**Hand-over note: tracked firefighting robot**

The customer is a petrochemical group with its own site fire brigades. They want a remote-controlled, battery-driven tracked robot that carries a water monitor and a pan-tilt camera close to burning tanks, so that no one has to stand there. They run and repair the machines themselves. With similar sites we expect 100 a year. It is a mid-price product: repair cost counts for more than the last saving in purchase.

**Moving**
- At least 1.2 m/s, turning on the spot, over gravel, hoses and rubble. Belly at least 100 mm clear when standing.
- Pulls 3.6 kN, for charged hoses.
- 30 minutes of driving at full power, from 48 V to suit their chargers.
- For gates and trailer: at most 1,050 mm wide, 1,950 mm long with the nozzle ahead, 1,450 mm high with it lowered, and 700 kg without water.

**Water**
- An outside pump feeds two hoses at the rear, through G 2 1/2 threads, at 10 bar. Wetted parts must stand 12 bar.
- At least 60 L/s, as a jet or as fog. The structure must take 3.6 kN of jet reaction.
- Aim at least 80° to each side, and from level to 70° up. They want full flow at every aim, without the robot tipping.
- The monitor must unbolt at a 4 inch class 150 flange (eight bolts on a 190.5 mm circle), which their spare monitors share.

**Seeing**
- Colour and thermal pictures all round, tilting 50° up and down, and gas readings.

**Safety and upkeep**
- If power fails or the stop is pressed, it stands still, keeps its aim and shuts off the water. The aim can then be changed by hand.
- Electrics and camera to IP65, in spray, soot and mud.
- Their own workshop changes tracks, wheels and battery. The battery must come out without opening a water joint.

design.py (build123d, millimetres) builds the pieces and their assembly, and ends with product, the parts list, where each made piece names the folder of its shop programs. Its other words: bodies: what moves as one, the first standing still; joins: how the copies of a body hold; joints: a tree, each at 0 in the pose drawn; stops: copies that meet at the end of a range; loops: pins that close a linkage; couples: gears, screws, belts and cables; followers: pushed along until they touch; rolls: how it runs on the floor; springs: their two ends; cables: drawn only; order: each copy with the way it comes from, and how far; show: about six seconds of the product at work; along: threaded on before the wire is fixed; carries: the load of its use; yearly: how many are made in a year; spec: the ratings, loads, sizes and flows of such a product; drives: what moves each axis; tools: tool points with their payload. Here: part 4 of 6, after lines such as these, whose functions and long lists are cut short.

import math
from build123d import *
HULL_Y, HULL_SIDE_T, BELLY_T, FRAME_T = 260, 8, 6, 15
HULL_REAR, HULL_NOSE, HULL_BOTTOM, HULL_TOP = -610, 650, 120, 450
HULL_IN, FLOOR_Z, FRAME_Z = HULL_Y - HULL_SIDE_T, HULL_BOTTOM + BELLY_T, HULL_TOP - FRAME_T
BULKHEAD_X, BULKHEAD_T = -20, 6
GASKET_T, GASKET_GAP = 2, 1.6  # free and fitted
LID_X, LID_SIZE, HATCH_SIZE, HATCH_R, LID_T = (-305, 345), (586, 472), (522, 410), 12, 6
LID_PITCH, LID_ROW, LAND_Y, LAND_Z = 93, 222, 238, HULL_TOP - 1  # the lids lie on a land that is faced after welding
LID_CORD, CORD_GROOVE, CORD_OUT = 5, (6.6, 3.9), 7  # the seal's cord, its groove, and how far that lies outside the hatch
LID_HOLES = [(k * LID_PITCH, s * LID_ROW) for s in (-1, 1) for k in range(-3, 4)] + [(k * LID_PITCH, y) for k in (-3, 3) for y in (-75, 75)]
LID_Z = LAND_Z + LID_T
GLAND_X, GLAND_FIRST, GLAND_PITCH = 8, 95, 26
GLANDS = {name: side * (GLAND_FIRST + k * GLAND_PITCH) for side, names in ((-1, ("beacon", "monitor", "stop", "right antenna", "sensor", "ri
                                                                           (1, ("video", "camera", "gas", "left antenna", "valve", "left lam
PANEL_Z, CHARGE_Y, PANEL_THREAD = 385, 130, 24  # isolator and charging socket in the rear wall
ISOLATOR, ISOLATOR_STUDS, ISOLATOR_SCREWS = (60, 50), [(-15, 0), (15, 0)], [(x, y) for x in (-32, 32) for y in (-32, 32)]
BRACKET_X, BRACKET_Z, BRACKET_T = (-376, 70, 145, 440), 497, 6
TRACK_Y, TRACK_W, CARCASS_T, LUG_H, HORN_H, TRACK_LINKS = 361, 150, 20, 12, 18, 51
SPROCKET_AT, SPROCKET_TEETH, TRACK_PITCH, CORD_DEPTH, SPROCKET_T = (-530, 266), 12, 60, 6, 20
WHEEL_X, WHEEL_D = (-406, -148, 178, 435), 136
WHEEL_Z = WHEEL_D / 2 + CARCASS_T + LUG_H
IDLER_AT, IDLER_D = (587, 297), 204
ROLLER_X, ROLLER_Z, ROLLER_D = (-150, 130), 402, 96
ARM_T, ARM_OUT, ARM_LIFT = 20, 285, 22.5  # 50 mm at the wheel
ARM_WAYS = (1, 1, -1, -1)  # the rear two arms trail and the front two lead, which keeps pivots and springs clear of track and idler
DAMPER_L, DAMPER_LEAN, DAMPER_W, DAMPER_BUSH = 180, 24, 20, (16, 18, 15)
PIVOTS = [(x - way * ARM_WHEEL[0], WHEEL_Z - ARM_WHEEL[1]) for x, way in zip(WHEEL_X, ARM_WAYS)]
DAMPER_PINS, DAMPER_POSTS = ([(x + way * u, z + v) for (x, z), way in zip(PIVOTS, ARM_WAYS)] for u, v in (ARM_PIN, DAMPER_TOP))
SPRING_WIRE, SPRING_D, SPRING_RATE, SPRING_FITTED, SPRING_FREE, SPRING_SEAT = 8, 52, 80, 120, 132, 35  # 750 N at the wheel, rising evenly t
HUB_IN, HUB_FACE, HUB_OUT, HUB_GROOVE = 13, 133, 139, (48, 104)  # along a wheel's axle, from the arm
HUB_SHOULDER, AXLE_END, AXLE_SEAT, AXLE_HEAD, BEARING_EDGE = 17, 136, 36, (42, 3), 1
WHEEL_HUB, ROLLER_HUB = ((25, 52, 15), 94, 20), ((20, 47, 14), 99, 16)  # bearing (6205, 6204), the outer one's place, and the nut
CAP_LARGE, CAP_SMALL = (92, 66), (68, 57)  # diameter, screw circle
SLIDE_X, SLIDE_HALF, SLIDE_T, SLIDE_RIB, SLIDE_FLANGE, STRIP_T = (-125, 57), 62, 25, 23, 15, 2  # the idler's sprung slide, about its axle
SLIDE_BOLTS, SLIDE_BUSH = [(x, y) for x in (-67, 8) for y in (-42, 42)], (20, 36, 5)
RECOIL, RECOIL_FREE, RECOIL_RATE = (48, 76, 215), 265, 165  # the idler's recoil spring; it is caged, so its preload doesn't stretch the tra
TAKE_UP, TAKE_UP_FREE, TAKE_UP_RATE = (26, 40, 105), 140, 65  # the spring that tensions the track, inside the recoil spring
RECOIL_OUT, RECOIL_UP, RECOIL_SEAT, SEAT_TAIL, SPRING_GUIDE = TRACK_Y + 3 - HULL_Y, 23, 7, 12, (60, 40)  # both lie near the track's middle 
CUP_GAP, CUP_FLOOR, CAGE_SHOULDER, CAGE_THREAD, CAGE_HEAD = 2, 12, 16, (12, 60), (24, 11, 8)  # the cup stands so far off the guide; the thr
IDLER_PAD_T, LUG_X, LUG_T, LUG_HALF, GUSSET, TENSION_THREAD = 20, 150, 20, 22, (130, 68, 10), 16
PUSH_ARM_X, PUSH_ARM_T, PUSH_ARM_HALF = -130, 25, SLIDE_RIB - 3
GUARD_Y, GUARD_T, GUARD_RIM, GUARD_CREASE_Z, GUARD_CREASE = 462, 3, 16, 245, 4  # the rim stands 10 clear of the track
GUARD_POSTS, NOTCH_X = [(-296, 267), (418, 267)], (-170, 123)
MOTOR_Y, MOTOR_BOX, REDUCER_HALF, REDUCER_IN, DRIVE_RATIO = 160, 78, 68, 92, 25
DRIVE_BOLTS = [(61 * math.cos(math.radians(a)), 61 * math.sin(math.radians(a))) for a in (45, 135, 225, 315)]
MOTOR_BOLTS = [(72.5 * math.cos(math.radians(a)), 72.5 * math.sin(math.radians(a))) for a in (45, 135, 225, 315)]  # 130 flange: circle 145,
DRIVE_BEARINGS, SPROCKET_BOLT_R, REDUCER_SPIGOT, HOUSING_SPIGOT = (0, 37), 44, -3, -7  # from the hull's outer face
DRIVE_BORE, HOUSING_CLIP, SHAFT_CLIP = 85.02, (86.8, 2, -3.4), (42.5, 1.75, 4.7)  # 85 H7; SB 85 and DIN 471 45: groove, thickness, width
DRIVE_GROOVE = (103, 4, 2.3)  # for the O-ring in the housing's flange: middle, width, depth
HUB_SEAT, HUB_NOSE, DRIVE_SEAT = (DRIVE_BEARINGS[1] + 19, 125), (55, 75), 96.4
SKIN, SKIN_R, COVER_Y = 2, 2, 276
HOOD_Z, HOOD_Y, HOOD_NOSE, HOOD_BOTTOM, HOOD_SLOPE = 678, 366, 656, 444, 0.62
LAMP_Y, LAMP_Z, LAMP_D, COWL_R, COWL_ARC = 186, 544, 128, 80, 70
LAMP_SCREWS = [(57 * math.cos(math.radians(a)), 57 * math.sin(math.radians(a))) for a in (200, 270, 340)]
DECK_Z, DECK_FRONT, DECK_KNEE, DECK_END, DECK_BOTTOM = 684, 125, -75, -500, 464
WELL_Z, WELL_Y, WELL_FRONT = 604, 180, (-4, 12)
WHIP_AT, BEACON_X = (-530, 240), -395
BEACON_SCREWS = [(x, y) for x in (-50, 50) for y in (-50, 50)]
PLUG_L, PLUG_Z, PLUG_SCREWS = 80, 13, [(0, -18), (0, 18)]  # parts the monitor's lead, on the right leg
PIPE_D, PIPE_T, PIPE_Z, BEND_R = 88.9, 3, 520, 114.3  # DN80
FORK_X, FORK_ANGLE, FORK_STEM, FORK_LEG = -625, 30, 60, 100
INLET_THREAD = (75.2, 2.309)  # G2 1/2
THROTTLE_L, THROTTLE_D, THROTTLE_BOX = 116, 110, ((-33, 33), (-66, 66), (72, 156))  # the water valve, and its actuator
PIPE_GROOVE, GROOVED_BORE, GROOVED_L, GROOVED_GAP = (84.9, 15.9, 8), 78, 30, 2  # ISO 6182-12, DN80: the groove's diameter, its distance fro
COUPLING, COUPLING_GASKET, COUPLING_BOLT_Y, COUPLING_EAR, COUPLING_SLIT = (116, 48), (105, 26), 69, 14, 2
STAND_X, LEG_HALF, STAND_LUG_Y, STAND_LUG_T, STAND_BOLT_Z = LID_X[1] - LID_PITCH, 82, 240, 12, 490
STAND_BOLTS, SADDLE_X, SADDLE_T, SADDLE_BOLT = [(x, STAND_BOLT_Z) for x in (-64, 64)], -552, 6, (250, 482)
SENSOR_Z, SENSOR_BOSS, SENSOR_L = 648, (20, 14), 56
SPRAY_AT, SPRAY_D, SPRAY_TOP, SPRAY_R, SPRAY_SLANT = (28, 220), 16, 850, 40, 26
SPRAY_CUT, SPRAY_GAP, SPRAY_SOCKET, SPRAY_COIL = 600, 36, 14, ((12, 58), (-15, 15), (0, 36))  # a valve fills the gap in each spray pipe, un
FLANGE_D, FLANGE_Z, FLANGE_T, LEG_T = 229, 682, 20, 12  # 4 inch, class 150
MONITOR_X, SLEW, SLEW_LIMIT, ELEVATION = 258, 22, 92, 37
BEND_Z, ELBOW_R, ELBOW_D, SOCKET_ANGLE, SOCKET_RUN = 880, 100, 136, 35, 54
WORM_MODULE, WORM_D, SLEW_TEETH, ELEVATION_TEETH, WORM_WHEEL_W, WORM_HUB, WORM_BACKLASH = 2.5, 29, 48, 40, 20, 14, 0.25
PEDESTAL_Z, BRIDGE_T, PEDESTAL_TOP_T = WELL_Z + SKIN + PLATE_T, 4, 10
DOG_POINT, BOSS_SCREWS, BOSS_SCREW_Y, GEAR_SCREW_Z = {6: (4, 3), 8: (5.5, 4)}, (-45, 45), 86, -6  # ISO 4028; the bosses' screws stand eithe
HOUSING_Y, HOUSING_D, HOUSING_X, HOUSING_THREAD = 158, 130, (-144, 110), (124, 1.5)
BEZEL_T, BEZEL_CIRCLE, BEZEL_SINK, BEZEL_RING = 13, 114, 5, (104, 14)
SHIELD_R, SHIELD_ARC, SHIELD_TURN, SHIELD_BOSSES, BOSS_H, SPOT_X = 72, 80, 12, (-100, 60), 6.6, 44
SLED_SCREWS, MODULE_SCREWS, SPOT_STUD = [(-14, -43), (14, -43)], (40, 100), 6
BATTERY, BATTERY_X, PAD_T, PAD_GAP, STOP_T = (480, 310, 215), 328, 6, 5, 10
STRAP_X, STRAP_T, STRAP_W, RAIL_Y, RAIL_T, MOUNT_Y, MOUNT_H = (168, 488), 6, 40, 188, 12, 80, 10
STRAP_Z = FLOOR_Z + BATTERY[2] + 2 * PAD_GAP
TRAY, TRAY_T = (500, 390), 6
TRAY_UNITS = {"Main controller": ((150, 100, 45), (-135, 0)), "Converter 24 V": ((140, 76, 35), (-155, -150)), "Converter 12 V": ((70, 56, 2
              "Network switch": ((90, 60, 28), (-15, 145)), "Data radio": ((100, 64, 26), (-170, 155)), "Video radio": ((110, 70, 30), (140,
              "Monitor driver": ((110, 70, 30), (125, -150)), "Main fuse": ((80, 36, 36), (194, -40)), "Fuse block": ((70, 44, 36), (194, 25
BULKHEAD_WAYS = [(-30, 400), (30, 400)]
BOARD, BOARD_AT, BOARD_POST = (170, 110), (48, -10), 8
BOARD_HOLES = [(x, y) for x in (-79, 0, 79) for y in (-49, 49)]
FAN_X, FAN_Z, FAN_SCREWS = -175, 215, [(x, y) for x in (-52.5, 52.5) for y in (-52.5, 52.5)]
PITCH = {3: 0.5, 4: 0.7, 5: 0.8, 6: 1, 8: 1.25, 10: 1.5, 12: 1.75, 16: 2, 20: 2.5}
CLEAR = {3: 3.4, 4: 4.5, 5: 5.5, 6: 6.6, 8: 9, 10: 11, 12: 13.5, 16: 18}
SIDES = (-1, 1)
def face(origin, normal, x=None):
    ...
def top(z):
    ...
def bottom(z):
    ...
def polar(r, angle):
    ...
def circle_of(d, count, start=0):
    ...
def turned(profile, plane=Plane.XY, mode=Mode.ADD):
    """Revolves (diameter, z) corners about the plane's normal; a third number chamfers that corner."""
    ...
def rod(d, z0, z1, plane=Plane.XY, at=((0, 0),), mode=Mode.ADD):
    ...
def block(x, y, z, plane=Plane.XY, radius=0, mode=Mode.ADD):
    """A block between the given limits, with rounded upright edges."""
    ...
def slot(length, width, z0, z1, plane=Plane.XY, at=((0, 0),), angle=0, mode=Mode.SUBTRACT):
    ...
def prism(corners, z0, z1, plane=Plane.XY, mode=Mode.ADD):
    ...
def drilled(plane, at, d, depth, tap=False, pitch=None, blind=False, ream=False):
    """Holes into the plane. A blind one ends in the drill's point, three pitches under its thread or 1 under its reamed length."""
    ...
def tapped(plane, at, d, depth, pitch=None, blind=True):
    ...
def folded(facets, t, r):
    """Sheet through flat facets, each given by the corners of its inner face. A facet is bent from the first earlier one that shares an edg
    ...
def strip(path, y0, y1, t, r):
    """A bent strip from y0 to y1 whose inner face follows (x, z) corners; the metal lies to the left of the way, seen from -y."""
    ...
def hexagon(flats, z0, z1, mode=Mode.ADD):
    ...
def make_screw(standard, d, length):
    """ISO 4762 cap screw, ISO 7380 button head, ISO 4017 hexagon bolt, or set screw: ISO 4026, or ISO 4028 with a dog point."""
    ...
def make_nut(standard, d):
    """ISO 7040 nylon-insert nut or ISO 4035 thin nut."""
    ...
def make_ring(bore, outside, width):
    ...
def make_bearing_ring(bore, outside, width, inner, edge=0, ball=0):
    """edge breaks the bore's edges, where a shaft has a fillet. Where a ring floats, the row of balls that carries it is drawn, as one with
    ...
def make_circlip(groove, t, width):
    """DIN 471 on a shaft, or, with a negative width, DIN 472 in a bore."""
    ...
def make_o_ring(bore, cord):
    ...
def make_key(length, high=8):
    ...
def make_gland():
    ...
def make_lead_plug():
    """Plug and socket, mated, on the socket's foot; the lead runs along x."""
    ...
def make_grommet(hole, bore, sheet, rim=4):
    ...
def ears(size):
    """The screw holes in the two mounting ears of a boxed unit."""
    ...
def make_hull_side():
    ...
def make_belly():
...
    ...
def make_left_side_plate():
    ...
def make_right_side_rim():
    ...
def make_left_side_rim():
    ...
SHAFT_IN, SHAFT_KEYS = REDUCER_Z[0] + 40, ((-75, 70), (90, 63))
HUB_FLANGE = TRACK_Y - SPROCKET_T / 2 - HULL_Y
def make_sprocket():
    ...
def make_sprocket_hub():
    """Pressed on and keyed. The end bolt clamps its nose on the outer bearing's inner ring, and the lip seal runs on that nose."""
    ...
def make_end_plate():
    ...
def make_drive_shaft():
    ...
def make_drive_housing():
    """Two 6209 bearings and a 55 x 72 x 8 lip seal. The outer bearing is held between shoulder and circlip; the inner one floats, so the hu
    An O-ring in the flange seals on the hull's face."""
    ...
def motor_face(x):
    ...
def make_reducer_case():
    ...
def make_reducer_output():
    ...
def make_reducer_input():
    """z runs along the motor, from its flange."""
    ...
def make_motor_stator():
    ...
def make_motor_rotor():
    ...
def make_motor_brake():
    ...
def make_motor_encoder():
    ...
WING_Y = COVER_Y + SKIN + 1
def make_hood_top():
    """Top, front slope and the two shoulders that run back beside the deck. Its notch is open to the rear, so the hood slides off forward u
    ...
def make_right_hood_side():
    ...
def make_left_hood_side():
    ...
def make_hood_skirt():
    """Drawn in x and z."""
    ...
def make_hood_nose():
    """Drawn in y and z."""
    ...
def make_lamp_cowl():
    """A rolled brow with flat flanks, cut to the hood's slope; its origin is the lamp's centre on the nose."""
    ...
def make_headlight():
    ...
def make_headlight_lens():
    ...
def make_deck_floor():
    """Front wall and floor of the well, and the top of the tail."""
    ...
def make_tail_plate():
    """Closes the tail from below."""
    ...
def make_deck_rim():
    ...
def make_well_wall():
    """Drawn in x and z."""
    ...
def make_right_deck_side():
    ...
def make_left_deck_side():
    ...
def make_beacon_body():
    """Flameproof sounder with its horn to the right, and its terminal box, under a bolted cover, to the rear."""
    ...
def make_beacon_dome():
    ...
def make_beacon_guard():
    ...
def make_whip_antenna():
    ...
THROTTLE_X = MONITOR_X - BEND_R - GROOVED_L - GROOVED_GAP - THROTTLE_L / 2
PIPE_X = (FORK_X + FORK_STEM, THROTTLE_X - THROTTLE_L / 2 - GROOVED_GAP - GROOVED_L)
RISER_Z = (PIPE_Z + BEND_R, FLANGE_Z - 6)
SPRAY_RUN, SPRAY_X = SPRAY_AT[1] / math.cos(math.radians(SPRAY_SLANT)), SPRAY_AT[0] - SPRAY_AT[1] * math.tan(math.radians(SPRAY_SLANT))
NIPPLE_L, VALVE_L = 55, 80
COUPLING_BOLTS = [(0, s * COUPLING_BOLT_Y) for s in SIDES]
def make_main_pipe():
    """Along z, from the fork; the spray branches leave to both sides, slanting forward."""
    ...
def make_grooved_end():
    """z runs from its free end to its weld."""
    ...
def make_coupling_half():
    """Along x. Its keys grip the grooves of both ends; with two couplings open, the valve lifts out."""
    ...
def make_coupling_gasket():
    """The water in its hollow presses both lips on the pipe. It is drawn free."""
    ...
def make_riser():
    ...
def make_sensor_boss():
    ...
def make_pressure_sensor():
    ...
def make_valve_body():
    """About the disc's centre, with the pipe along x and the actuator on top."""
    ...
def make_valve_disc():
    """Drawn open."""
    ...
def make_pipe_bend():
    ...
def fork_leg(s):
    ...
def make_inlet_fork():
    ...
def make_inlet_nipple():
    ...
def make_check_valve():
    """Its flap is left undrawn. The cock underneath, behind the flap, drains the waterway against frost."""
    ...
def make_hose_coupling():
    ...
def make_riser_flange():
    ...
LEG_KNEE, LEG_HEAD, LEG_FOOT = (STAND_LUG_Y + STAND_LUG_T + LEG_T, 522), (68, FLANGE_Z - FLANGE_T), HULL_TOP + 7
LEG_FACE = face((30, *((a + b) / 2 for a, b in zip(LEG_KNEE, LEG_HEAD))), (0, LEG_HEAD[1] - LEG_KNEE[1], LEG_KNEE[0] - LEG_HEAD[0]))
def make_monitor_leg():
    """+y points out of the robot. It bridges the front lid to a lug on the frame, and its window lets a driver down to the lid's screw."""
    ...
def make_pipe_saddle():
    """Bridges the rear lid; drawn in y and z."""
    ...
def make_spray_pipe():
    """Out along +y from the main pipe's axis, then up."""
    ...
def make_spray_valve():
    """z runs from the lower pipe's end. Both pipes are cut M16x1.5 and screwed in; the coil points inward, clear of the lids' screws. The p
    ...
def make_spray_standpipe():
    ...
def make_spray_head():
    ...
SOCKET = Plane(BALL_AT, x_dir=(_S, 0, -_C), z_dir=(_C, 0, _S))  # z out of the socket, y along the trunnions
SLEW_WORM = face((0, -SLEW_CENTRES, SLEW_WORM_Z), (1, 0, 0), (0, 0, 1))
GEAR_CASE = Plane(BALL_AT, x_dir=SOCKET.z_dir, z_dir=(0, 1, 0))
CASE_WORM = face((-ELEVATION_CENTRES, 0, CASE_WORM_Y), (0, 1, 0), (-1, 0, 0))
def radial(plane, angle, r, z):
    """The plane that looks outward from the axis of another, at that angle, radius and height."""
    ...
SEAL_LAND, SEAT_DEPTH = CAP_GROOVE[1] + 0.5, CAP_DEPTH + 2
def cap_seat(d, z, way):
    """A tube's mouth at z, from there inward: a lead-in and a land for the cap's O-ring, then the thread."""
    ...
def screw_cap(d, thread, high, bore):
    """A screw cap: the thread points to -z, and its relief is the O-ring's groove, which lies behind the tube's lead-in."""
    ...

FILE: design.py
def housing_tube():
    """Along z, from the tilt axis; the boss enters on +x."""
    (rear, front), (d, _) = HOUSING_X, HOUSING_THREAD
    turned([(HOUSING_D, rear), (HOUSING_D, front), (122, front, 0.5), (122, rear + SEAT_DEPTH), *cap_seat(d, rear, 1)[::-1]])
    rod(50.2, 40, 70, Plane.YZ, mode=Mode.SUBTRACT)


def make_right_housing():
    with BuildPart() as tube:
        housing_tube()
        drilled(radial(Plane.XY, -90, HOUSING_D / 2, SPOT_X), [(0, 0)], 4, 5)  # for the spot lamp's lead
    return tube.part


def make_left_housing():
    with BuildPart() as tube:
        housing_tube()
    return tube.part


BEZEL_SCREWS = circle_of(BEZEL_CIRCLE, 6, 30)


def make_bezel_ring():
    """Welded into the housing's mouth in a jig that sets its holes square to the boss; so the camera stands upright."""
    bore, length = BEZEL_RING
    with BuildPart() as ring:
        turned([(bore, -length, 0.5), (121.8, -length, 0.8), (121.8, 0, 0.5), (bore + 1.5, 0), (bore, -2)])
        tapped(top(0), BEZEL_SCREWS, 4, 9.5)
    return ring.part


def make_bezel():
    """Pushed straight in with its camera, and held by six screws outside the O-ring."""
    land, groove = BEZEL_RING[0] - 0.1, BEZEL_RING[0] - 3.1
    with BuildPart() as bezel:
        turned([(78.2, -14, 0.5), (land, -14, 1), (land, -7.8), (groove, -7.8), (groove, -5), (land, -5), (land, 0), (HOUSING_D, 0), (HOUSING_D, BEZEL_T, 2), (80, BEZEL_T), (70, 8), (70, 5), (78.2, 5)])
        rod(8, BEZEL_T - BEZEL_SINK, BEZEL_T, at=BEZEL_SCREWS, mode=Mode.SUBTRACT)
        drilled(top(BEZEL_T - BEZEL_SINK), BEZEL_SCREWS, CLEAR[4], BEZEL_T - BEZEL_SINK)
        tapped(bottom(-14), [(x, -y) for x, y in SLED_SCREWS], 4, 8)
    return bezel.part


def make_housing_cap():
    with BuildPart() as cap:
        turned([*screw_cap(HOUSING_D, HOUSING_THREAD[0], 10, 110), (0, 10), (0, 5), (110, 5)])
    return cap.part


def make_window():
    with BuildPart() as window:
        rod(78, -3, 5)
    return window.part


def make_camera_sled():
    """In the bezel's frame: y is up, and the shelf runs back along -z."""
    with BuildPart() as sled:
        folded([[(-26, -32, -16), (26, -32, -16), (26, -32, -140), (-26, -32, -140)], [(-26, -32, -16), (26, -32, -16), (26, -41, -16), (18, -48, -16), (-18, -48, -16), (-26, -41, -16)]], 2, 2)
        rod(CLEAR[4], -16, -14, at=SLED_SCREWS, mode=Mode.SUBTRACT)
        rod(CLEAR[4], 25, 35, Plane.XZ, [(0, -z) for z in MODULE_SCREWS], Mode.SUBTRACT)
    return sled.part


def make_camera_module():
    with BuildPart() as module:
        block((-26, 26), (-30, 28), (-125, -24), radius=3)
        turned([(0, -24), (50, -24), (50, -6, 1), (42, -6), (38, -9), (0, -9)])
        tapped(face((0, -30, 0), (0, -1, 0)), [(0, -z) for z in MODULE_SCREWS], 4, 8)
    return module.part


def make_weld_boss():
    with BuildPart() as boss:
        turned([(0, 0), (16, 0), (16, BOSS_H, 0.5), (0, BOSS_H)])
        tapped(top(BOSS_H), [(0, 0)], 5, BOSS_H, blind=False)
    return boss.part


def make_sun_shield():
    """Along x, with its crown on +z and a peak over the window."""
    rear, front, edge = HOUSING_X[0] - 2, HOUSING_X[1] + 42, polar(SHIELD_R, 90 - SHIELD_ARC)
    shell = Face.extrude(Edge.make_three_point_arc((rear, *edge), (rear, 0, SHIELD_R), (rear, -edge[0], edge[1])), (front - rear + 10, 0, 0))
    shell = split(shell, face((front, 0, SHIELD_R), (-1, 0, 0.55), (0, 1, 0)), Keep.BOTH).faces().sort_by(Axis.X)[0]
    with BuildPart() as shield:
        add(Solid.thicken(shell, 1.5 if shell.normal_at().Z > 0 else -1.5))
        drilled(top(SHIELD_R + 1.5), [(x, 0) for x in SHIELD_BOSSES], CLEAR[5], 2)
    return shield.part


def make_spot_lamp():
    """Hangs from its stud; it shines along +x."""
    with BuildPart() as lamp:
        turned([(0, SPOT_STUD), (5, SPOT_STUD), (5, 0), (22, 0), (22, -24), (0, -24)])
        block((-24, 24), (-11, 11), (-4, 0), radius=3)
        turned([(0, -45), (46, -45, 3), (46, 27), (44, 28), (46, 29), (46, 40, 1.5), (36, 40), (36, 37), (0, 37)], face((0, 0, -42), (1, 0, 0)))
    return lamp.part


# ================================================================ Electrics
def make_unit(size):
    """A boxed unit with two mounting ears."""
    length, width, high = size
    with BuildPart() as unit:
        block((-length / 2, length / 2), (-width / 2, width / 2), (0, high), radius=4)
        block((-length / 2 - 14, length / 2 + 14), (-12, 12), (0, 3), radius=3)
        rod(CLEAR[5], 0, 3, at=ears(size), mode=Mode.SUBTRACT)
    return unit.part


BATTERY_POLES = (-40, 40)


def make_battery():
    length, width, high = BATTERY
    with BuildPart() as battery:
        block((-length / 2, length / 2), (-width / 2, width / 2), (0, high), radius=8)
        rod(24, length / 2, length / 2 + 6, face((0, 0, high - 45), (1, 0, 0)), [(y, 0) for y in BATTERY_POLES])
    return battery.part


def make_battery_pad():
    with BuildPart() as pad:
        block((-STRAP_W / 2, STRAP_W / 2), (-145, 145), (0, PAD_T), radius=3)
        rod(12, 0, PAD_T, at=[(0, s * MOUNT_Y) for s in SIDES], mode=Mode.SUBTRACT)
    return pad.part


def make_battery_strap():
    """x runs across the robot."""
    leg, foot = BATTERY[1] / 2 + 1, FLOOR_Z + RAIL_T
    with BuildPart() as strap:
        strip([(-202, foot), (-leg, foot), (-leg, STRAP_Z), (leg, STRAP_Z), (leg, foot), (202, foot)], -STRAP_W / 2, STRAP_W / 2, STRAP_T, STRAP_T)
        rod(CLEAR[8], foot, foot + STRAP_T, at=[(s * RAIL_Y, 0) for s in SIDES], mode=Mode.SUBTRACT)
        tapped(top(STRAP_Z + STRAP_T), [(s * MOUNT_Y, 0) for s in SIDES], 6, STRAP_T, blind=False)
    return strap.part


def make_rubber_mount():
    with BuildPart() as mount:
        turned([(0, -STRAP_T), (6, -STRAP_T), (6, 0), (20, 0), (20, MOUNT_H), (0, MOUNT_H)])
        tapped(top(MOUNT_H), [(0, 0)], 6, 7.5, blind=False)
    return mount.part


TRAY_MOUNTS = [(x - BATTERY_X, s * MOUNT_Y) for x in STRAP_X for s in SIDES]


def make_tray():
    with BuildPart() as tray:
        block((-TRAY[0] / 2, TRAY[0] / 2), (-TRAY[1] / 2, TRAY[1] / 2), (-TRAY_T, 0), radius=12)
        rod(CLEAR[6], -TRAY_T, 0, at=TRAY_MOUNTS, mode=Mode.SUBTRACT)
        tapped(top(0), [(x + u, y) for size, (x, y) in TRAY_UNITS.values() for u, _ in ears(size)], 5, TRAY_T, blind=False)
        tapped(top(0), [(BOARD_AT[0] + x, BOARD_AT[1] + y) for x, y in BOARD_HOLES], 3, TRAY_T, blind=False)
    return tray.part


def make_relay_board():
    with BuildPart() as board:
        block((-BOARD[0] / 2, BOARD[0] / 2), (-BOARD[1] / 2, BOARD[1] / 2), (0, 1.6))
        rod(3.2, 0, 1.6, at=BOARD_HOLES, mode=Mode.SUBTRACT)
    return board.part


def make_board_post():
    with BuildPart() as post:
        hexagon(5.5, 0, BOARD_POST)
        rod(3, -5, 0)
        tapped(top(BOARD_POST), [(0, 0)], 3, 6, blind=False)
    return post.part


def make_fan_bracket():
    """Drawn in y and z, about the fan's axis."""
    with BuildPart() as bracket:
        prism([(-68, FLOOR_Z - FAN_Z), (68, FLOOR_Z - FAN_Z), (68, 68, 8), (-68, 68, 8)], 0, 4)
        rod(116, 0, 4, mode=Mode.SUBTRACT)
        tapped(top(4), FAN_SCREWS, 4, 4, blind=False)
    return bracket.part


def make_fan():
    with BuildPart() as fan:
        block((-60, 60), (-60, 60), (0, 25), radius=6)
        rod(114, 0, 25, mode=Mode.SUBTRACT)
        rod(44, 2, 23)
        with PolarLocations(39, 7), Locations((0, 0, 12.5)):
            Box(39, 24, 1.5, rotation=(40, 0, 0))
        rod(CLEAR[4], 0, 25, at=FAN_SCREWS, mode=Mode.SUBTRACT)
    return fan.part


def make_panel_device(front):
    """A flameproof device with a threaded neck; front is its outline outside."""
    with BuildPart() as device:
        turned([(0, -45), (21, -45), (21, -16), (PANEL_THREAD, -16), (PANEL_THREAD, 0), *front])
    return device.part


def make_stop_button():
    return make_panel_device([(36, 0), (36, 12), (22, 12), (22, 22), (44, 22), (44, 32, 4), (0, 34)])


def make_isolator():
    """Flange-mounted, with two M10 studs."""
    d, deep = ISOLATOR
    with BuildPart() as switch:
        block((-40, 40), (-40, 40), (0, 6), radius=8)
        turned([(0, -deep), (d, -deep, 1), (d, 14, 2), (0, 14)])
        rod(10, -deep - 20, -deep, at=ISOLATOR_STUDS)
        slot(54, 12, 14, 32, mode=Mode.ADD)
        rod(CLEAR[5], 0, 6, at=ISOLATOR_SCREWS, mode=Mode.SUBTRACT)
    return switch.part


def make_charging_socket():
    return make_panel_device([(44, 0), (44, 8), (38, 8), (38, 30, 2), (0, 30)])


# ================================================================ Places
PIECES, AT, BODY = {}, {}, {}


def piece(name, make, places, bodies="hull", **facts):
    """Enters a piece: its function, the place and body of each copy, and what it is made of or bought as."""
    AT[name] = [p.location if isinstance(p, Plane) else p for p in places]
    BODY[name] = [bodies] * len(places) if isinstance(bodies, str) else bodies
    PIECES[name] = (make, facts if "bought" in facts else {"folder": name.lower().replace(" ", "_"), **facts})


def screws(name, size, places, bodies="hull", finish="stainless steel"):
    standard, thread = size.split(" M")
    piece(name, lambda: make_screw(standard, *map(int, thread.split("x"))), places, bodies, bought=size, finish=finish)


def dog_screws(name, d, length, places, bodies):
    """The places lie on the shaft's face, over its reamed holes."""
    shank = length - DOG_POINT[d][1]
    piece(name, lambda: make_screw("ISO4028", d, length), on(places, CENTRE, shank), bodies, bought=f"dog-point set screw ISO 4028 M{d}x{length}",
          material="stainless steel", finish="stainless steel", threads=[thread(d, PITCH[d], 0, -shank)])


def nuts(name, size, places, bodies="hull"):
    piece(name, lambda: make_nut(size.split(" M")[0], int(size.split(" M")[1].split("x")[0])), places, bodies, bought=size)


def bearings(name, bought, size, places, inner, outer, edge=0, ball=0, **facts):
    piece(name + " inner", lambda: make_bearing_ring(*size, True, edge, ball), places, inner, bought=bought, **facts)
    piece(name + " outer", lambda: make_bearing_ring(*size, False, edge, ball), places, outer, bought=bought, **facts)


def circlips(name, bought, size, places, bodies="hull"):
    piece(name, lambda: make_circlip(*size), places, bodies, bought=f"circlip {bought}x{size[1]}", material="spring steel", finish="blackened steel", flexible=True)


def o_rings(name, bore, cord, places, bodies="hull", material="rubber NBR"):
    piece(name, lambda: make_o_ring(bore, cord), places, bodies, bought=f"ORING {bore}x{cord}", material=material, finish="black rubber")


def bushes(name, size, places, bodies):
    piece(name, lambda: make_ring(*size), places, bodies, bought="plain bush ISO 3547 {}x{}x{}, bronze-backed, PTFE-lined".format(*size), material="phosphor bronze", finish="bronze")


def coil_springs(name, size, free, rate, places, bodies, grams):
    piece(name, lambda: make_ring(*size), places, bodies, material="spring steel", finish=BLACK, grams=grams,
          bought=f"compression spring, {(size[1] - size[0]) // 2} mm wire, outside {size[1]}, free length {free}, {rate} N/mm, chrome-silicon steel, shot-peened and preset, ends closed and ground")


def squeezed(places, z):
    """A gasket on a face at z: it is drawn free, and so stands into both of the faces that press it."""
    return on(places, CENTRE, z + (GASKET_GAP - GASKET_T) / 2)


def out(x, y, z, side):
    """A place on one side of the robot, with z pointing outward."""
    return face((x, side * y, z), (0, side, 0)).location


def flat(x, y, z, side, t):
    """A place for a plate drawn in x and z, whose outer face lies at y."""
    return Plane.XZ.offset(y - t if side < 0 else -y).location * Pos(x, z)


def on(places, spots, z=0):
    return [(p.location if isinstance(p, Plane) else p) * Pos(*spot, z) for p in places for spot in spots]


def each(items, count):
    return [item for item in items for _ in range(count)]


def thread(d, pitch, z0, z1, male=True, at=(0, 0)):
    return {"male": male, "d": d, "pitch": pitch, "from": [*at, z0], "to": [*at, z1]}


HERE, FLIP, CENTRE, ACROSS = [Pos()], Rot(180, 0, 0), [(0, 0)], Plane.YZ.location
HULL_PAINT, RED, GREY, BLACK = "#3a3d40 paint", "#c4101e paint", "#76828c paint", "#17181a paint"
PLATE, SHEET, STAINLESS, ALLOY = "mild steel S235", "steel DC01", "stainless steel 304", "aluminium 6061-T6"
HULL = dict(material=PLATE, finish=HULL_PAINT)
HOOD, DECK = dict(material=SHEET, finish=RED), dict(material=SHEET, finish=GREY)
ZINC, POLISHED, BRIGHT = dict(material=PLATE, finish="zinc steel"), dict(material=STAINLESS, finish="chrome"), dict(material=STAINLESS, finish="stainless steel")
PIN, BRONZE = dict(material="alloy steel 42CrMo4", finish="zinc steel"), dict(material="phosphor bronze", finish="bronze")
SILVER, ANODISED, RUBBER = dict(material=ALLOY, finish="aluminium"), dict(material=ALLOY, finish="#17181a anodised"), dict(material="rubber NBR", finish="black rubber")
NAME = {-1: "right", 1: "left"}

# Screws without a locking nut go in with thread locker. A sealant closes the hull's through holes and stubs, the sprockets' end plates, the pipe threads,
# the flat faces of the worm drives, and the camera head's plate, screws and cable way.

# ---- Hull
STRONG = dict(material="structural steel S355", finish=HULL_PAINT)
piece("Hull side", make_hull_side, [flat(0, HULL_Y, 0, s, HULL_SIDE_T) for s in SIDES], **STRONG)
piece("Idler pad", make_idler_pad, [flat(0, HULL_IN, 0, s, IDLER_PAD_T) for s in SIDES], **STRONG)
piece("Belly", make_belly, HERE, **HULL)
piece("Top frame", make_top_frame, [Pos(0, 0, FRAME_Z)], **HULL)
piece("Bulkhead", make_bulkhead, [Pos(BULKHEAD_X, 0, 0) * ACROSS], **HULL)
piece("Cover bracket", make_cover_bracket, [Pos(x, 0, HULL_TOP) * Rot(0, 0, 90 * s) for s in SIDES for x in BRACKET_X], **HULL)
STRAP_FEET = [Pos(x, s * RAIL_Y, FLOOR_Z) for x in STRAP_X for s in SIDES]
piece("Strap block", make_strap_pad_block, STRAP_FEET, **HULL)
piece("Battery stop", make_battery_stop, [Pos(BATTERY_X + s * (BATTERY[0] / 2 + 1 + STOP_T / 2) - STOP_T / 2, 0, FLOOR_Z) * ACROSS for s in SIDES], **HULL)
RECOIL_Z = IDLER_AT[1] + RECOIL_UP
piece("Tension lug", make_tension_lug, [Plane((LUG_X, s * HULL_Y, RECOIL_Z), x_dir=(0, 0, -s), z_dir=(1, 0, 0)) for s in SIDES], **STRONG)
piece("Lug gusset", make_lug_gusset, [face((LUG_X + LUG_T, s * HULL_Y, RECOIL_Z), (0, 0, s)) for s in SIDES], **HULL)
piece("Side rib", make_side_rib, [face((0, s * HULL_IN, RECOIL_Z), (0, 0, -s)) for s in SIDES], **STRONG)
piece("Tow eye", make_tow_eye, [Plane((HULL_REAR, -7.5, 250), x_dir=(-1, 0, 0), z_dir=(0, 1, 0))], **HULL)
piece("Fan bracket", make_fan_bracket, [Pos(FAN_X, 0, FAN_Z) * ACROSS], **HULL)
piece("Stand lug", make_stand_lug, [flat(STAND_X, STAND_LUG_Y + STAND_LUG_T, 0, s, STAND_LUG_T) for s in SIDES], **STRONG)
piece("Saddle lug", make_saddle_lug, [Pos(SADDLE_X + SADDLE_T, s * SADDLE_BOLT[0], SADDLE_BOLT[1]) * ACROSS for s in SIDES], **STRONG)
HATCHES = [Pos(x, 0, 0) for x in LID_X]
piece("Lid gasket", make_lid_gasket, on(HATCHES, CENTRE, LAND_Z - CORD_GROOVE[1] / 2), bought=f"endless round sealing cord {LID_CORD} mm, NBR 60 Shore", **RUBBER)
piece("Rear lid", make_lid, on(HATCHES[:1], CENTRE, LAND_Z), folder="lid", **HULL)
piece("Front lid", make_lid, on(HATCHES[1:], CENTRE, LAND_Z), folder="lid", **HULL)
BRIDGE_SCREWS = [(LID_X[0] + k * LID_PITCH, s * LID_ROW) for s in SIDES for k in range(4)]
screws("Lid screw", "ISO4762 M6x12", [Pos(x + u, v, LID_Z) for x in LID_X for u, v in LID_HOLES if (x + u, v) not in BRIDGE_SCREWS])
screws("Bridge screw", "ISO4762 M6x16", on(HERE, BRIDGE_SCREWS, LID_Z + BRIDGE_T))
screws("Stand screw", "ISO4017 M12x25", [out(STAND_X + x, LEG_KNEE[0], z, s) for s in SIDES for x, z in STAND_BOLTS], finish="zinc steel")  # class 10.9
screws("Saddle screw", "ISO4017 M10x20", [p * FLIP for p in on(AT["Saddle lug"], CENTRE, -SADDLE_T)])
piece("Bulkhead grommet", lambda: make_grommet(50, 44, BULKHEAD_T), on(AT["Bulkhead"], BULKHEAD_WAYS, BULKHEAD_T), bought="grommet 50 x 44", **RUBBER)
piece("Gland", make_gland, [Pos(GLAND_X, y, LAND_Z) for y in GLANDS.values()], bought="GLAND M16", finish="brass")

# ---- Suspension
STATIONS = [(s, x, z, f"{NAME[s]} {k + 1}") for s in SIDES for k, (x, z) in enumerate(PIVOTS)]
ARMS, DAMPERS, RODS = ([f"{kind} {n}" for _, _, _, n in STATIONS] for kind in ("arm", "damper", "damper rod"))
PIVOT_AT, POST_AT, PIN_AT = ([out(x, HULL_Y, z, s) for s in SIDES for x, z in spots] for spots in (PIVOTS, DAMPER_POSTS, DAMPER_PINS))
DAMPER_AT = [Pos(x, s * (ARM_OUT + DAMPER_W / 2), z) * Rot(0, way * DAMPER_LEAN, 0) for s in SIDES for (x, z), way in zip(DAMPER_PINS, ARM_WAYS)]
TURNED_OVER = {1: Pos(), -1: Pos(0, 0, ARM_T) * Rot(0, 180, 0)}
STUB_AT = [out(x, HULL_Y, ROLLER_Z, s) for s in SIDES for x in ROLLER_X]
GUARD_AT = [out(x, HULL_Y, z, s) for s in SIDES for x, z in GUARD_POSTS]
TAIL_M20, TAIL_M12 = (thread(d, PITCH[d], *tail_thread(d)) for d in (20, 12))
AXLE_M20, STUB_M16 = thread(20, PITCH[20], *axle_thread(WHEEL_HUB)), thread(16, PITCH[16], *(ARM_OUT - HULL_Y + end for end in axle_thread(ROLLER_HUB)))
piece("Pivot pin", make_pivot_pin, PIVOT_AT, threads=[TAIL_M20], **PIN)
piece("Roller stub", make_roller_stub, STUB_AT, threads=[TAIL_M20, STUB_M16], **PIN)
piece("Damper post", make_damper_post, POST_AT, threads=[TAIL_M20], **PIN)
piece("Side plate post", make_guard_post, GUARD_AT, threads=[TAIL_M12], **PIN)
nuts("Stub nut", "ISO7040 M20", [p * FLIP for p in on(PIVOT_AT + STUB_AT + POST_AT, CENTRE, -HULL_SIDE_T)])
nuts("Post nut", "ISO7040 M12", [p * FLIP for p in on(GUARD_AT, CENTRE, -HULL_SIDE_T)])
piece("Swing arm", make_swing_arm, [flat(x, ARM_OUT, z, s, ARM_T) * TURNED_OVER[way] for s in SIDES for (x, z), way in zip(PIVOTS, ARM_WAYS)], ARMS, material="structural steel S355", finish=BLACK)
piece("Pivot bush", make_pivot_bush, PIVOT_AT, ARMS, **BRONZE)
piece("Damper pin", make_damper_pin, PIN_AT, ARMS, **PIN)
piece("Pivot washer", make_pivot_washer, on(PIVOT_AT, CENTRE, BUSH_Z[1] + 0.2), **ZINC)
screws("Pivot screw", "ISO4017 M10x20", on(PIVOT_AT, CENTRE, BUSH_Z[1] + 4.2))
DAMPER = dict(bought=f"coil-over damper with bump stop, {DAMPER_L} mm between eyes, spring {SPRING_RATE} N/mm of {SPRING_WIRE} mm wire, free length {SPRING_FREE}", material="steel")
piece("Damper body", make_damper_body, DAMPER_AT, DAMPERS, finish=BLACK, grams=380, **DAMPER)
piece("Damper rod", make_damper_rod, DAMPER_AT, RODS, finish="chrome", grams=220, **DAMPER)
piece("Spring", make_spring, on(DAMPER_AT, CENTRE, SPRING_SEAT), finish=BLACK, grams=520, **DAMPER)
piece("Damper bush", lambda: make_ring(*DAMPER_BUSH), [p * face((0, -DAMPER_BUSH[2] / 2, z), (0, 1, 0)).location for z in (DAMPER_L, 0) for p in DAMPER_AT], DAMPERS + RODS,
      bought="plain bush ISO 3547 {}x{}x{}, PTFE-lined".format(*DAMPER_BUSH), material="steel", finish="bronze")
piece("Damper washer", lambda: make_ring(8.4, 24, 2), on(POST_AT + PIN_AT, CENTRE, ARM_OUT - HULL_Y + DAMPER_W), ["hull"] * 8 + ARMS, bought="large washer 8.4 x 24 x 2", material="stainless steel", finish="stainless steel")
screws("Damper screw", "ISO7380 M8x12", on(AT["Damper washer"], CENTRE, 2), BODY["Damper washer"])
SLIDE_AT, SLIDES = [out(IDLER_AT[0], HULL_Y, IDLER_AT[1], s) for s in SIDES], [f"slide {NAME[s]}" for s in SIDES]
piece("Slide strip", make_slide_strip, on(SLIDE_AT, [(0, y) for _, y in SLIDE_SLOTS]), **BRONZE)
piece("Idler slide", make_idler_slide, on(SLIDE_AT, CENTRE, STRIP_T), SLIDES, material="structural steel S355", finish=BLACK)
piece("Push arm", make_push_arm, [face((IDLER_AT[0] + PUSH_ARM_X + PUSH_ARM_T / 2, s * (HULL_Y + STRIP_T + SLIDE_T), IDLER_AT[1]), (-s, 0, 0), (0, 0, 1)) for s in SIDES], SLIDES,
      material="structural steel S355", finish=BLACK)
piece("Slide bush", make_slide_bush, on(SLIDE_AT, SLIDE_BOLTS), **PIN)
screws("Slide bolt", "ISO4017 M12x50", on(SLIDE_AT, SLIDE_BOLTS, BUSH_NECK + SLIDE_BUSH[2]))
RECOIL_X, CUPS = IDLER_AT[0] + PUSH_ARM_X - RECOIL_SEAT - RECOIL_ENDS[1], [f"recoil {NAME[s]}" for s in SIDES]
TENSION_AT = [face((RECOIL_X, s * (HULL_Y + RECOIL_OUT), RECOIL_Z), (1, 0, 0), (0, 0, 1)).location for s in SIDES]
screws("Tension screw", "ISO4017 M16x120", [p * FLIP for p in on(TENSION_AT, CENTRE, LUG_X - RECOIL_X)])
nuts("Tension nut", "ISO4035 M16", [p * Pos(0, 0, -RECOIL_SEAT - z) for z in (16, 8) for p in TENSION_AT])  # locked on each other; they are run back to the lug before the idler is set back
piece("Spring guide", make_spring_guide, TENSION_AT, **PIN)
coil_springs("Take-up spring", TAKE_UP, TAKE_UP_FREE, TAKE_UP_RATE, TENSION_AT, "hull", 380)
piece("Recoil cup", make_recoil_cup, TENSION_AT, CUPS, material="steel C45", finish="zinc steel")
coil_springs("Idler spring", RECOIL, RECOIL_FREE, RECOIL_RATE, on(TENSION_AT, CENTRE, RECOIL_ENDS[0]), CUPS, 2700)
piece("Spring seat", make_spring_seat, on(TENSION_AT, CENTRE, RECOIL_ENDS[1]), SLIDES, **PIN)
piece("Recoil screw", make_recoil_screw, [p * FLIP for p in on(TENSION_AT, CENTRE, TAKE_UP[2])], SLIDES, bought=f"shoulder screw {CAGE_SHOULDER}x{CAGE_L}, specially made with {CAGE_THREAD[1]} mm of M{CAGE_THREAD[0]} thread, class 12.9, with thread lock",
      material="steel", finish="blackened steel", threads=[thread(CAGE_THREAD[0], PITCH[CAGE_THREAD[0]], -CAGE_L, -CAGE_L - CAGE_THREAD[1])])

# ---- Wheels: eight road wheels, two idlers, four carrier rollers
HUB_AT = [out(x, ARM_OUT, WHEEL_Z, s) for s in SIDES for x in WHEEL_X] + on(SLIDE_AT + STUB_AT, CENTRE, ARM_OUT - HULL_Y)
WHEELS = [f"wheel {n}" for _, _, _, n in STATIONS] + [f"idler {NAME[s]}" for s in SIDES] + [f"roller {NAME[s]} {k}" for s in SIDES for k in (1, 2)]
CARRIERS = ARMS + SLIDES + ["hull"] * 4
piece("Axle", make_axle, HUB_AT[:8], ARMS, threads=[AXLE_M20], **PIN)
piece("Idler axle", make_idler_axle, HUB_AT[8:10], SLIDES, threads=[AXLE_M20], **PIN)
piece("Road wheel", make_road_wheel, HUB_AT[:8], WHEELS[:8], **SILVER)
piece("Idler", make_idler, HUB_AT[8:10], WHEELS[8:10], **SILVER)
piece("Carrier roller", make_carrier_roller, HUB_AT[10:], WHEELS[10:], **SILVER)
HUB_KINDS = {"Wheel": (WHEEL_HUB, "6205", make_wheel_spacer, range(10)), "Roller": (ROLLER_HUB, "6204", make_roller_spacer, range(10, 14))}

for kind, ((size, outer, nut), number, make_spacer, members) in HUB_KINDS.items():
    places, fixed, turning = ([items[k] for k in members] for items in (HUB_AT, CARRIERS, WHEELS))
    bearings(f"{kind} bearing", f"BEARING {number}", size, [p * Pos(0, 0, z) for z in (HUB_SHOULDER, outer) for p in places], fixed * 2, turning * 2, BEARING_EDGE)  # sealed on both sides
    piece(f"{kind} spacer", make_spacer, on(places, CENTRE, HUB_SHOULDER + size[2]), fixed, material=PLATE, finish="steel")
    nuts(f"{kind} nut", f"ISO7040 M{nut}", on(places, CENTRE, outer + size[2]), fixed)
piece("Hub cap", make_hub_cap, HUB_AT[:10], WHEELS[:10], **SILVER)
piece("Roller cap", make_roller_cap, HUB_AT[10:], WHEELS[10:], **SILVER)
screws("Cap screw", "ISO7380 M4x14", on(HUB_AT[:10], circle_of(CAP_LARGE[1], 4, 45), HUB_FACE + 5) + on(HUB_AT[10:], circle_of(CAP_SMALL[1], 4, 45), HUB_FACE + 5), each(WHEELS, 4), "blackened steel")
piece("Track", make_track, [Plane.XZ.offset(-s * TRACK_Y) for s in SIDES], bought=f"rubber track {TRACK_W} x {TRACK_PITCH} x {TRACK_LINKS}, steel cores, flame-retardant", material="rubber", finish="black rubber", grams=23000)
piece("Right side plate", make_right_side_plate, HERE, material=PLATE, finish=GREY)
piece("Left side plate", make_left_side_plate, HERE, material=PLATE, finish=GREY)
piece("Right side rim", make_right_side_rim, HERE, **DECK)
piece("Left side rim", make_left_side_rim, HERE, **DECK)
screws("Side plate screw", "ISO7380 M8x16", on(GUARD_AT, CENTRE, GUARD_Y + GUARD_T - HULL_Y), finish="blackened steel")

# ---- Track drives
DRIVE_AT = [out(SPROCKET_AT[0], HULL_Y, SPROCKET_AT[1], s) for s in SIDES]
TOOTH = sum(track_path()[0][2:]) / 2  # the sprocket's first tooth stands in the middle of the wrap
SHAFT_AT = [p * Rot(0, 0, -s * TOOTH) for p, s in zip(DRIVE_AT, SIDES)]
MOTOR_AT = [p * motor_face(REDUCER_HALF).location for p in DRIVE_AT]
SPROCKETS, ROTORS = ([f"{kind} {NAME[s]}" for s in SIDES] for kind in ("sprocket", "rotor"))
REDUCER = dict(bought=f"right-angle planetary reducer {DRIVE_RATIO}:1, 450 N m, hollow shaft 40", material="steel")
MOTOR = dict(bought="brushless motor 48 V 3 kW 3000 rpm with spring-applied brake 24 V 16 N m and encoder", material="steel")
piece("Reducer case", make_reducer_case, DRIVE_AT, finish="#50606e paint", grams=8500, **REDUCER)
piece("Reducer output", make_reducer_output, SHAFT_AT, SPROCKETS, finish="steel", grams=2500, **REDUCER)
piece("Reducer input", make_reducer_input, MOTOR_AT, ROTORS, finish="steel", grams=200, **REDUCER)
piece("Motor stator", make_motor_stator, MOTOR_AT, finish=BLACK, grams=8000, **MOTOR)
piece("Motor rotor", make_motor_rotor, MOTOR_AT, ROTORS, finish="steel", grams=3500, **MOTOR)
piece("Motor brake", make_motor_brake, MOTOR_AT, finish="zinc steel", grams=1600, **MOTOR)
piece("Motor encoder", make_motor_encoder, MOTOR_AT, finish="black plastic", grams=150, **MOTOR)
screws("Motor screw", "ISO4762 M8x25", on(MOTOR_AT, MOTOR_BOLTS, 12))
piece("Drive housing", make_drive_housing, DRIVE_AT, material="steel C45", finish=BLACK)
o_rings("Drive O-ring", 98, 3, on(DRIVE_AT, CENTRE, DRIVE_GROOVE[2] / 2))
screws("Drive bolt", "ISO4762 M10x35", on(DRIVE_AT, DRIVE_BOLTS, 12))
piece("Drive shaft", make_drive_shaft, SHAFT_AT, SPROCKETS, material="alloy steel 42CrMo4", finish="steel")
bearings("Drive bearing", "ball bearing 6209-2RS 45x85x19", (45, 85, 19), [p * Pos(0, 0, z) for z in DRIVE_BEARINGS for p in DRIVE_AT], SPROCKETS * 2, "hull", ball=12.7, material="steel", finish="steel")
circlips("Housing circlip", "for bores SB 85", HOUSING_CLIP, on(DRIVE_AT, CENTRE, DRIVE_BEARINGS[1] - HOUSING_CLIP[1]))
circlips("Shaft circlip", "DIN 471 45", SHAFT_CLIP, on(DRIVE_AT, CENTRE, DRIVE_BEARINGS[0] - SHAFT_CLIP[1]), SPROCKETS)
piece("Drive seal", lambda: make_ring(HUB_NOSE[0], 72, 8), on(DRIVE_AT, CENTRE, 63), bought="double lip seal 55x72x8", **RUBBER)
KEY = dict(material="steel", finish="steel")
for name, (z, length) in zip(("Reducer key", "Sprocket key"), SHAFT_KEYS):
    piece(name, lambda length=length: make_key(length), [p * face((15, 0, z), (1, 0, 0), (0, 0, 1)).location for p in SHAFT_AT], SPROCKETS, bought=f"parallel key DIN 6885 12x8x{length}", **KEY)
piece("Sprocket hub", make_sprocket_hub, SHAFT_AT, SPROCKETS, material="steel C45", finish="zinc steel")
piece("Sprocket", make_sprocket, on(SHAFT_AT, CENTRE, HUB_FLANGE), SPROCKETS, material="wear steel 450 HB", finish=BLACK)
screws("Sprocket bolt", "ISO4762 M10x30", on(SHAFT_AT, circle_of(2 * SPROCKET_BOLT_R, 6), HUB_FLANGE + SPROCKET_T), each(SPROCKETS, 6))
piece("End plate", make_end_plate, on(SHAFT_AT, CENTRE, HUB_SEAT[1]), SPROCKETS, **ZINC)
screws("End bolt", "ISO4017 M12x25", on(SHAFT_AT, CENTRE, HUB_SEAT[1] + 6), SPROCKETS)

# ---- Hood and deck
piece("Hood top", make_hood_top, HERE, **HOOD)
piece("Right hood side", make_right_hood_side, HERE, **HOOD)
piece("Left hood side", make_left_hood_side, HERE, **HOOD)
piece("Hood skirt", make_hood_skirt, [flat(0, WING_Y, 0, s, WING_Y - COVER_Y) for s in SIDES], **HOOD)
piece("Hood nose", make_hood_nose, [Pos(HOOD_NOSE, 0, 0) * ACROSS], **HOOD)
piece("Lamp cowl", make_lamp_cowl, [Pos(HOOD_NOSE, s * LAMP_Y, LAMP_Z) for s in SIDES], **HOOD)
LAMP_AT, LAMP = [Pos(HOOD_NOSE + SKIN, s * LAMP_Y, LAMP_Z) * ACROSS for s in SIDES], "LED headlight 24 V 20 W IP67"
piece("Headlight", make_headlight, LAMP_AT, bought=LAMP, material="aluminium", finish="aluminium", grams=650, threads=[thread(4, PITCH[4], 0, 7.5, False, spot) for spot in LAMP_SCREWS])
piece("Headlight lens", make_headlight_lens, LAMP_AT, bought=LAMP, material="glass", finish="clear", grams=150)
screws("Lamp screw", "ISO4762 M4x8", [p * FLIP for p in on(LAMP_AT, LAMP_SCREWS, -SKIN)])
piece("Deck floor", make_deck_floor, HERE, **DECK)
piece("Tail plate", make_tail_plate, HERE, **DECK)
piece("Deck rim", make_deck_rim, HERE, **DECK)
piece("Well wall", make_well_wall, [flat(0, WELL_Y + SKIN, 0, s, SKIN) for s in SIDES], **DECK)
piece("Right deck side", make_right_deck_side, HERE, **DECK)
piece("Left deck side", make_left_deck_side, HERE, **DECK)
screws("Deck screw", "ISO7380 M6x8", [out(x, COVER_Y + SKIN, BRACKET_Z, s) for s in SIDES for x in BRACKET_X[:2]], finish="blackened steel")
screws("Hood screw", "ISO7380 M6x10", [out(x, WING_Y, BRACKET_Z, s) for s in SIDES for x in BRACKET_X[2:]], finish="blackened steel")
BEACON_AT, BEACON = [Pos(BEACON_X, 0, WELL_Z + SKIN)], "flameproof sounder beacon 24 V 10 W with guard"
piece("Beacon body", make_beacon_body, BEACON_AT, bought=BEACON, material="aluminium", finish="#5f9394 paint", grams=1700)
piece("Beacon dome", make_beacon_dome, BEACON_AT, bought=BEACON, material="PC", finish="#b0102c plastic", grams=200)
piece("Beacon guard", make_beacon_guard, BEACON_AT, bought=BEACON, material="steel", finish="chrome", grams=120)
screws("Beacon screw", "ISO4762 M6x16", on(BEACON_AT, BEACON_SCREWS, 6))
nuts("Beacon nut", "ISO7040 M6", [p * FLIP for p in on(BEACON_AT, BEACON_SCREWS, -SKIN)])
WHIPS = [Pos(WHIP_AT[0], s * WHIP_AT[1], WELL_Z + SKIN) for s in SIDES]
piece("Whip antenna", make_whip_antenna, WHIPS, bought="whip antenna with bulkhead base", material="steel", finish="blackened steel", grams=120, threads=[thread(12, 1.75, 0, -14)])
nuts("Antenna nut", "ISO4035 M12", [p * FLIP for p in on(WHIPS, CENTRE, -SKIN)])

# ---- Waterway
FORK_AT = Pos(FORK_X, 0, PIPE_Z)
INLET_AT = [FORK_AT * fork_leg(s).offset(FORK_LEG).location for s in SIDES]
FITTING = dict(material="stainless steel 304", finish="stainless steel")
piece("Main pipe", make_main_pipe, [face((PIPE_X[0], 0, PIPE_Z), (1, 0, 0), (0, 0, -1))], **BRIGHT)
THROTTLE_AT = Pos(THROTTLE_X, 0, PIPE_Z)
THROTTLE = "butterfly valve DN80 PN16 with grooved ends and positioning actuator 24 V 30 W 40 N m, IP67, CAN, closing on loss of power, passing its supply to two outlets"
piece("Water valve body", make_valve_body, [THROTTLE_AT], bought=THROTTLE, grams=3600, **FITTING)
piece("Water valve disc", make_valve_disc, [THROTTLE_AT], "valve disc", bought=THROTTLE, grams=400, **FITTING)
COUPLING_AT = on([THROTTLE_AT], [(s * (THROTTLE_L + GROOVED_GAP) / 2, 0) for s in SIDES])
piece("Grooved end", make_grooved_end, [p * face((s * GROOVED_GAP / 2, 0, 0), (s, 0, 0)).location for p, s in zip(COUPLING_AT, SIDES)], **BRIGHT)
piece("Coupling gasket", make_coupling_gasket, COUPLING_AT, bought="gasket for a grooved pipe joint DN80, EPDM", material="rubber EPDM", finish="black rubber")
piece("Coupling half", make_coupling_half, [p * turn for turn in (FLIP, Pos()) for p in COUPLING_AT], bought="half of a rigid clamp for grooved pipe DN80, 25 bar", material="ductile iron", finish=RED)
screws("Coupling bolt", "ISO4762 M10x40", on(COUPLING_AT, COUPLING_BOLTS, COUPLING_EAR))
nuts("Coupling nut", "ISO7040 M10", [p * FLIP for p in on(COUPLING_AT, COUPLING_BOLTS, -COUPLING_EAR)])
piece("Pipe bend", make_pipe_bend, [Pos(MONITOR_X - BEND_R, 0, PIPE_Z)], bought="butt-weld elbow DN80 long radius", **FITTING)
piece("Inlet fork", make_inlet_fork, [FORK_AT], bought="butt-weld Y-piece DN80 60 degrees", **FITTING)
piece("Riser", make_riser, [Pos(MONITOR_X, 0, RISER_Z[0])], **BRIGHT)
SENSOR_AT = face((MONITOR_X + PIPE_D / 2, 0, SENSOR_Z), (1, 0, 0)).location
piece("Sensor boss", make_sensor_boss, [SENSOR_AT], **BRIGHT)
piece("Pressure sensor", make_pressure_sensor, on([SENSOR_AT], CENTRE, SENSOR_BOSS[1]), bought="pressure transmitter 25 bar, 4 to 20 mA, M10x1, IP67", grams=70, threads=[thread(10, 1, 0, -9)], **FITTING)
piece("Riser flange", make_riser_flange, [Pos(MONITOR_X, 0, FLANGE_Z)], **BRIGHT)
piece("Monitor leg", make_monitor_leg, [Pos(STAND_X, 0, 0) * Rot(0, 0, a) for a in (180, 0)], **BRIGHT)
PLUG_AT = AT["Monitor leg"][0] * LEG_FACE.location
piece("Lead plug", make_lead_plug, [PLUG_AT], bought="cable plug and socket with foot, 12 poles 10 A, IP67", material="PA6", finish="black plastic", grams=70)
screws("Plug screw", "ISO4762 M4x10", on([PLUG_AT], PLUG_SCREWS, 3))
piece("Pipe saddle", make_pipe_saddle, [Pos(SADDLE_X, 0, 0) * ACROSS], **BRIGHT)
piece("Inlet nipple", make_inlet_nipple, INLET_AT, threads=[thread(*INLET_THREAD, NIPPLE_L - 19, NIPPLE_L)], **BRIGHT)
piece("Check valve", make_check_valve, on(INLET_AT, CENTRE, NIPPLE_L - 24), bought="swing check valve G2-1/2 PN16 with drain cock", material="aluminium", finish=BLACK, grams=900,
      threads=[thread(*INLET_THREAD, 0, 24.5, False), thread(*INLET_THREAD, VALVE_L - 20, VALVE_L)])
piece("Hose coupling", make_hose_coupling, on(INLET_AT, CENTRE, NIPPLE_L - 24 + VALVE_L - 20), bought="fire hose quick coupling, male, G2-1/2", material="aluminium", finish=BLACK, grams=450, threads=[thread(*INLET_THREAD, 0, 21, False)])
SPRAY = [Pos(SPRAY_AT[0], s * SPRAY_AT[1], 0) for s in SIDES]
piece("Spray pipe", make_spray_pipe, [Pos(SPRAY_X, 0, PIPE_Z) * Rot(0, 0, a) for a in (180 + SPRAY_SLANT, -SPRAY_SLANT)], material=STAINLESS, finish=BLACK,
      threads=[thread(16, 1.5, SPRAY_CUT - PIPE_Z - SPRAY_SOCKET, SPRAY_CUT - PIPE_Z, at=(0, SPRAY_RUN))])
piece("Spray valve", make_spray_valve, [p * Pos(0, 0, SPRAY_CUT) * Rot(0, 0, -90 * s) for p, s in zip(SPRAY, SIDES)], bought="solenoid valve 24 V 8 W PN16, spring-shut, IP67, M16x1.5", material="brass", finish="brass", grams=450,
      threads=[thread(16, 1.5, -SPRAY_SOCKET, 0, False), thread(16, 1.5, SPRAY_GAP + SPRAY_SOCKET, SPRAY_GAP, False)])
STANDPIPE_L = SPRAY_TOP - SPRAY_CUT - SPRAY_GAP
piece("Spray standpipe", make_spray_standpipe, on(SPRAY, CENTRE, SPRAY_CUT + SPRAY_GAP), material=STAINLESS, finish=BLACK,
      threads=[thread(16, 1.5, 0, SPRAY_SOCKET), thread(16, 1.5, STANDPIPE_L - 12, STANDPIPE_L)])
piece("Spray grommet", lambda: make_grommet(SPRAY_D + 6, SPRAY_D, SKIN, 9), on(SPRAY, CENTRE, DECK_Z + SKIN), bought="grommet 22 x 16 with a wide rim", **RUBBER)
piece("Spray head", make_spray_head, on(SPRAY, CENTRE, SPRAY_TOP), bought="cooling spray head M16x1.5", material="brass", finish="brass", threads=[thread(16, 1.5, -12, 0, False)])

# ---- Monitor
FOOT = Pos(MONITOR_X, 0, 0)
TURRET = FOOT * Rot(0, 0, SLEW)
JET = TURRET * SOCKET.location * Rot(0, SOCKET_ANGLE - ELEVATION, 0)
CASE = TURRET * GEAR_CASE.location
TRUNNION = CASE * Rot(0, 0, SOCKET_ANGLE - ELEVATION)
KEYED = FOOT * Rot(0, 0, 90)
WORM_AT = [TURRET * SLEW_WORM.location, CASE * CASE_WORM.location]
WORM_TURNED = [WORM_AT[0] * Rot(0, 0, SLEW_TEETH * SLEW - 90), WORM_AT[1] * Rot(0, 0, 180 + ELEVATION_TEETH * (SOCKET_ANGLE - ELEVATION))]
WORMS = ["slew worm", "elevation worm"]
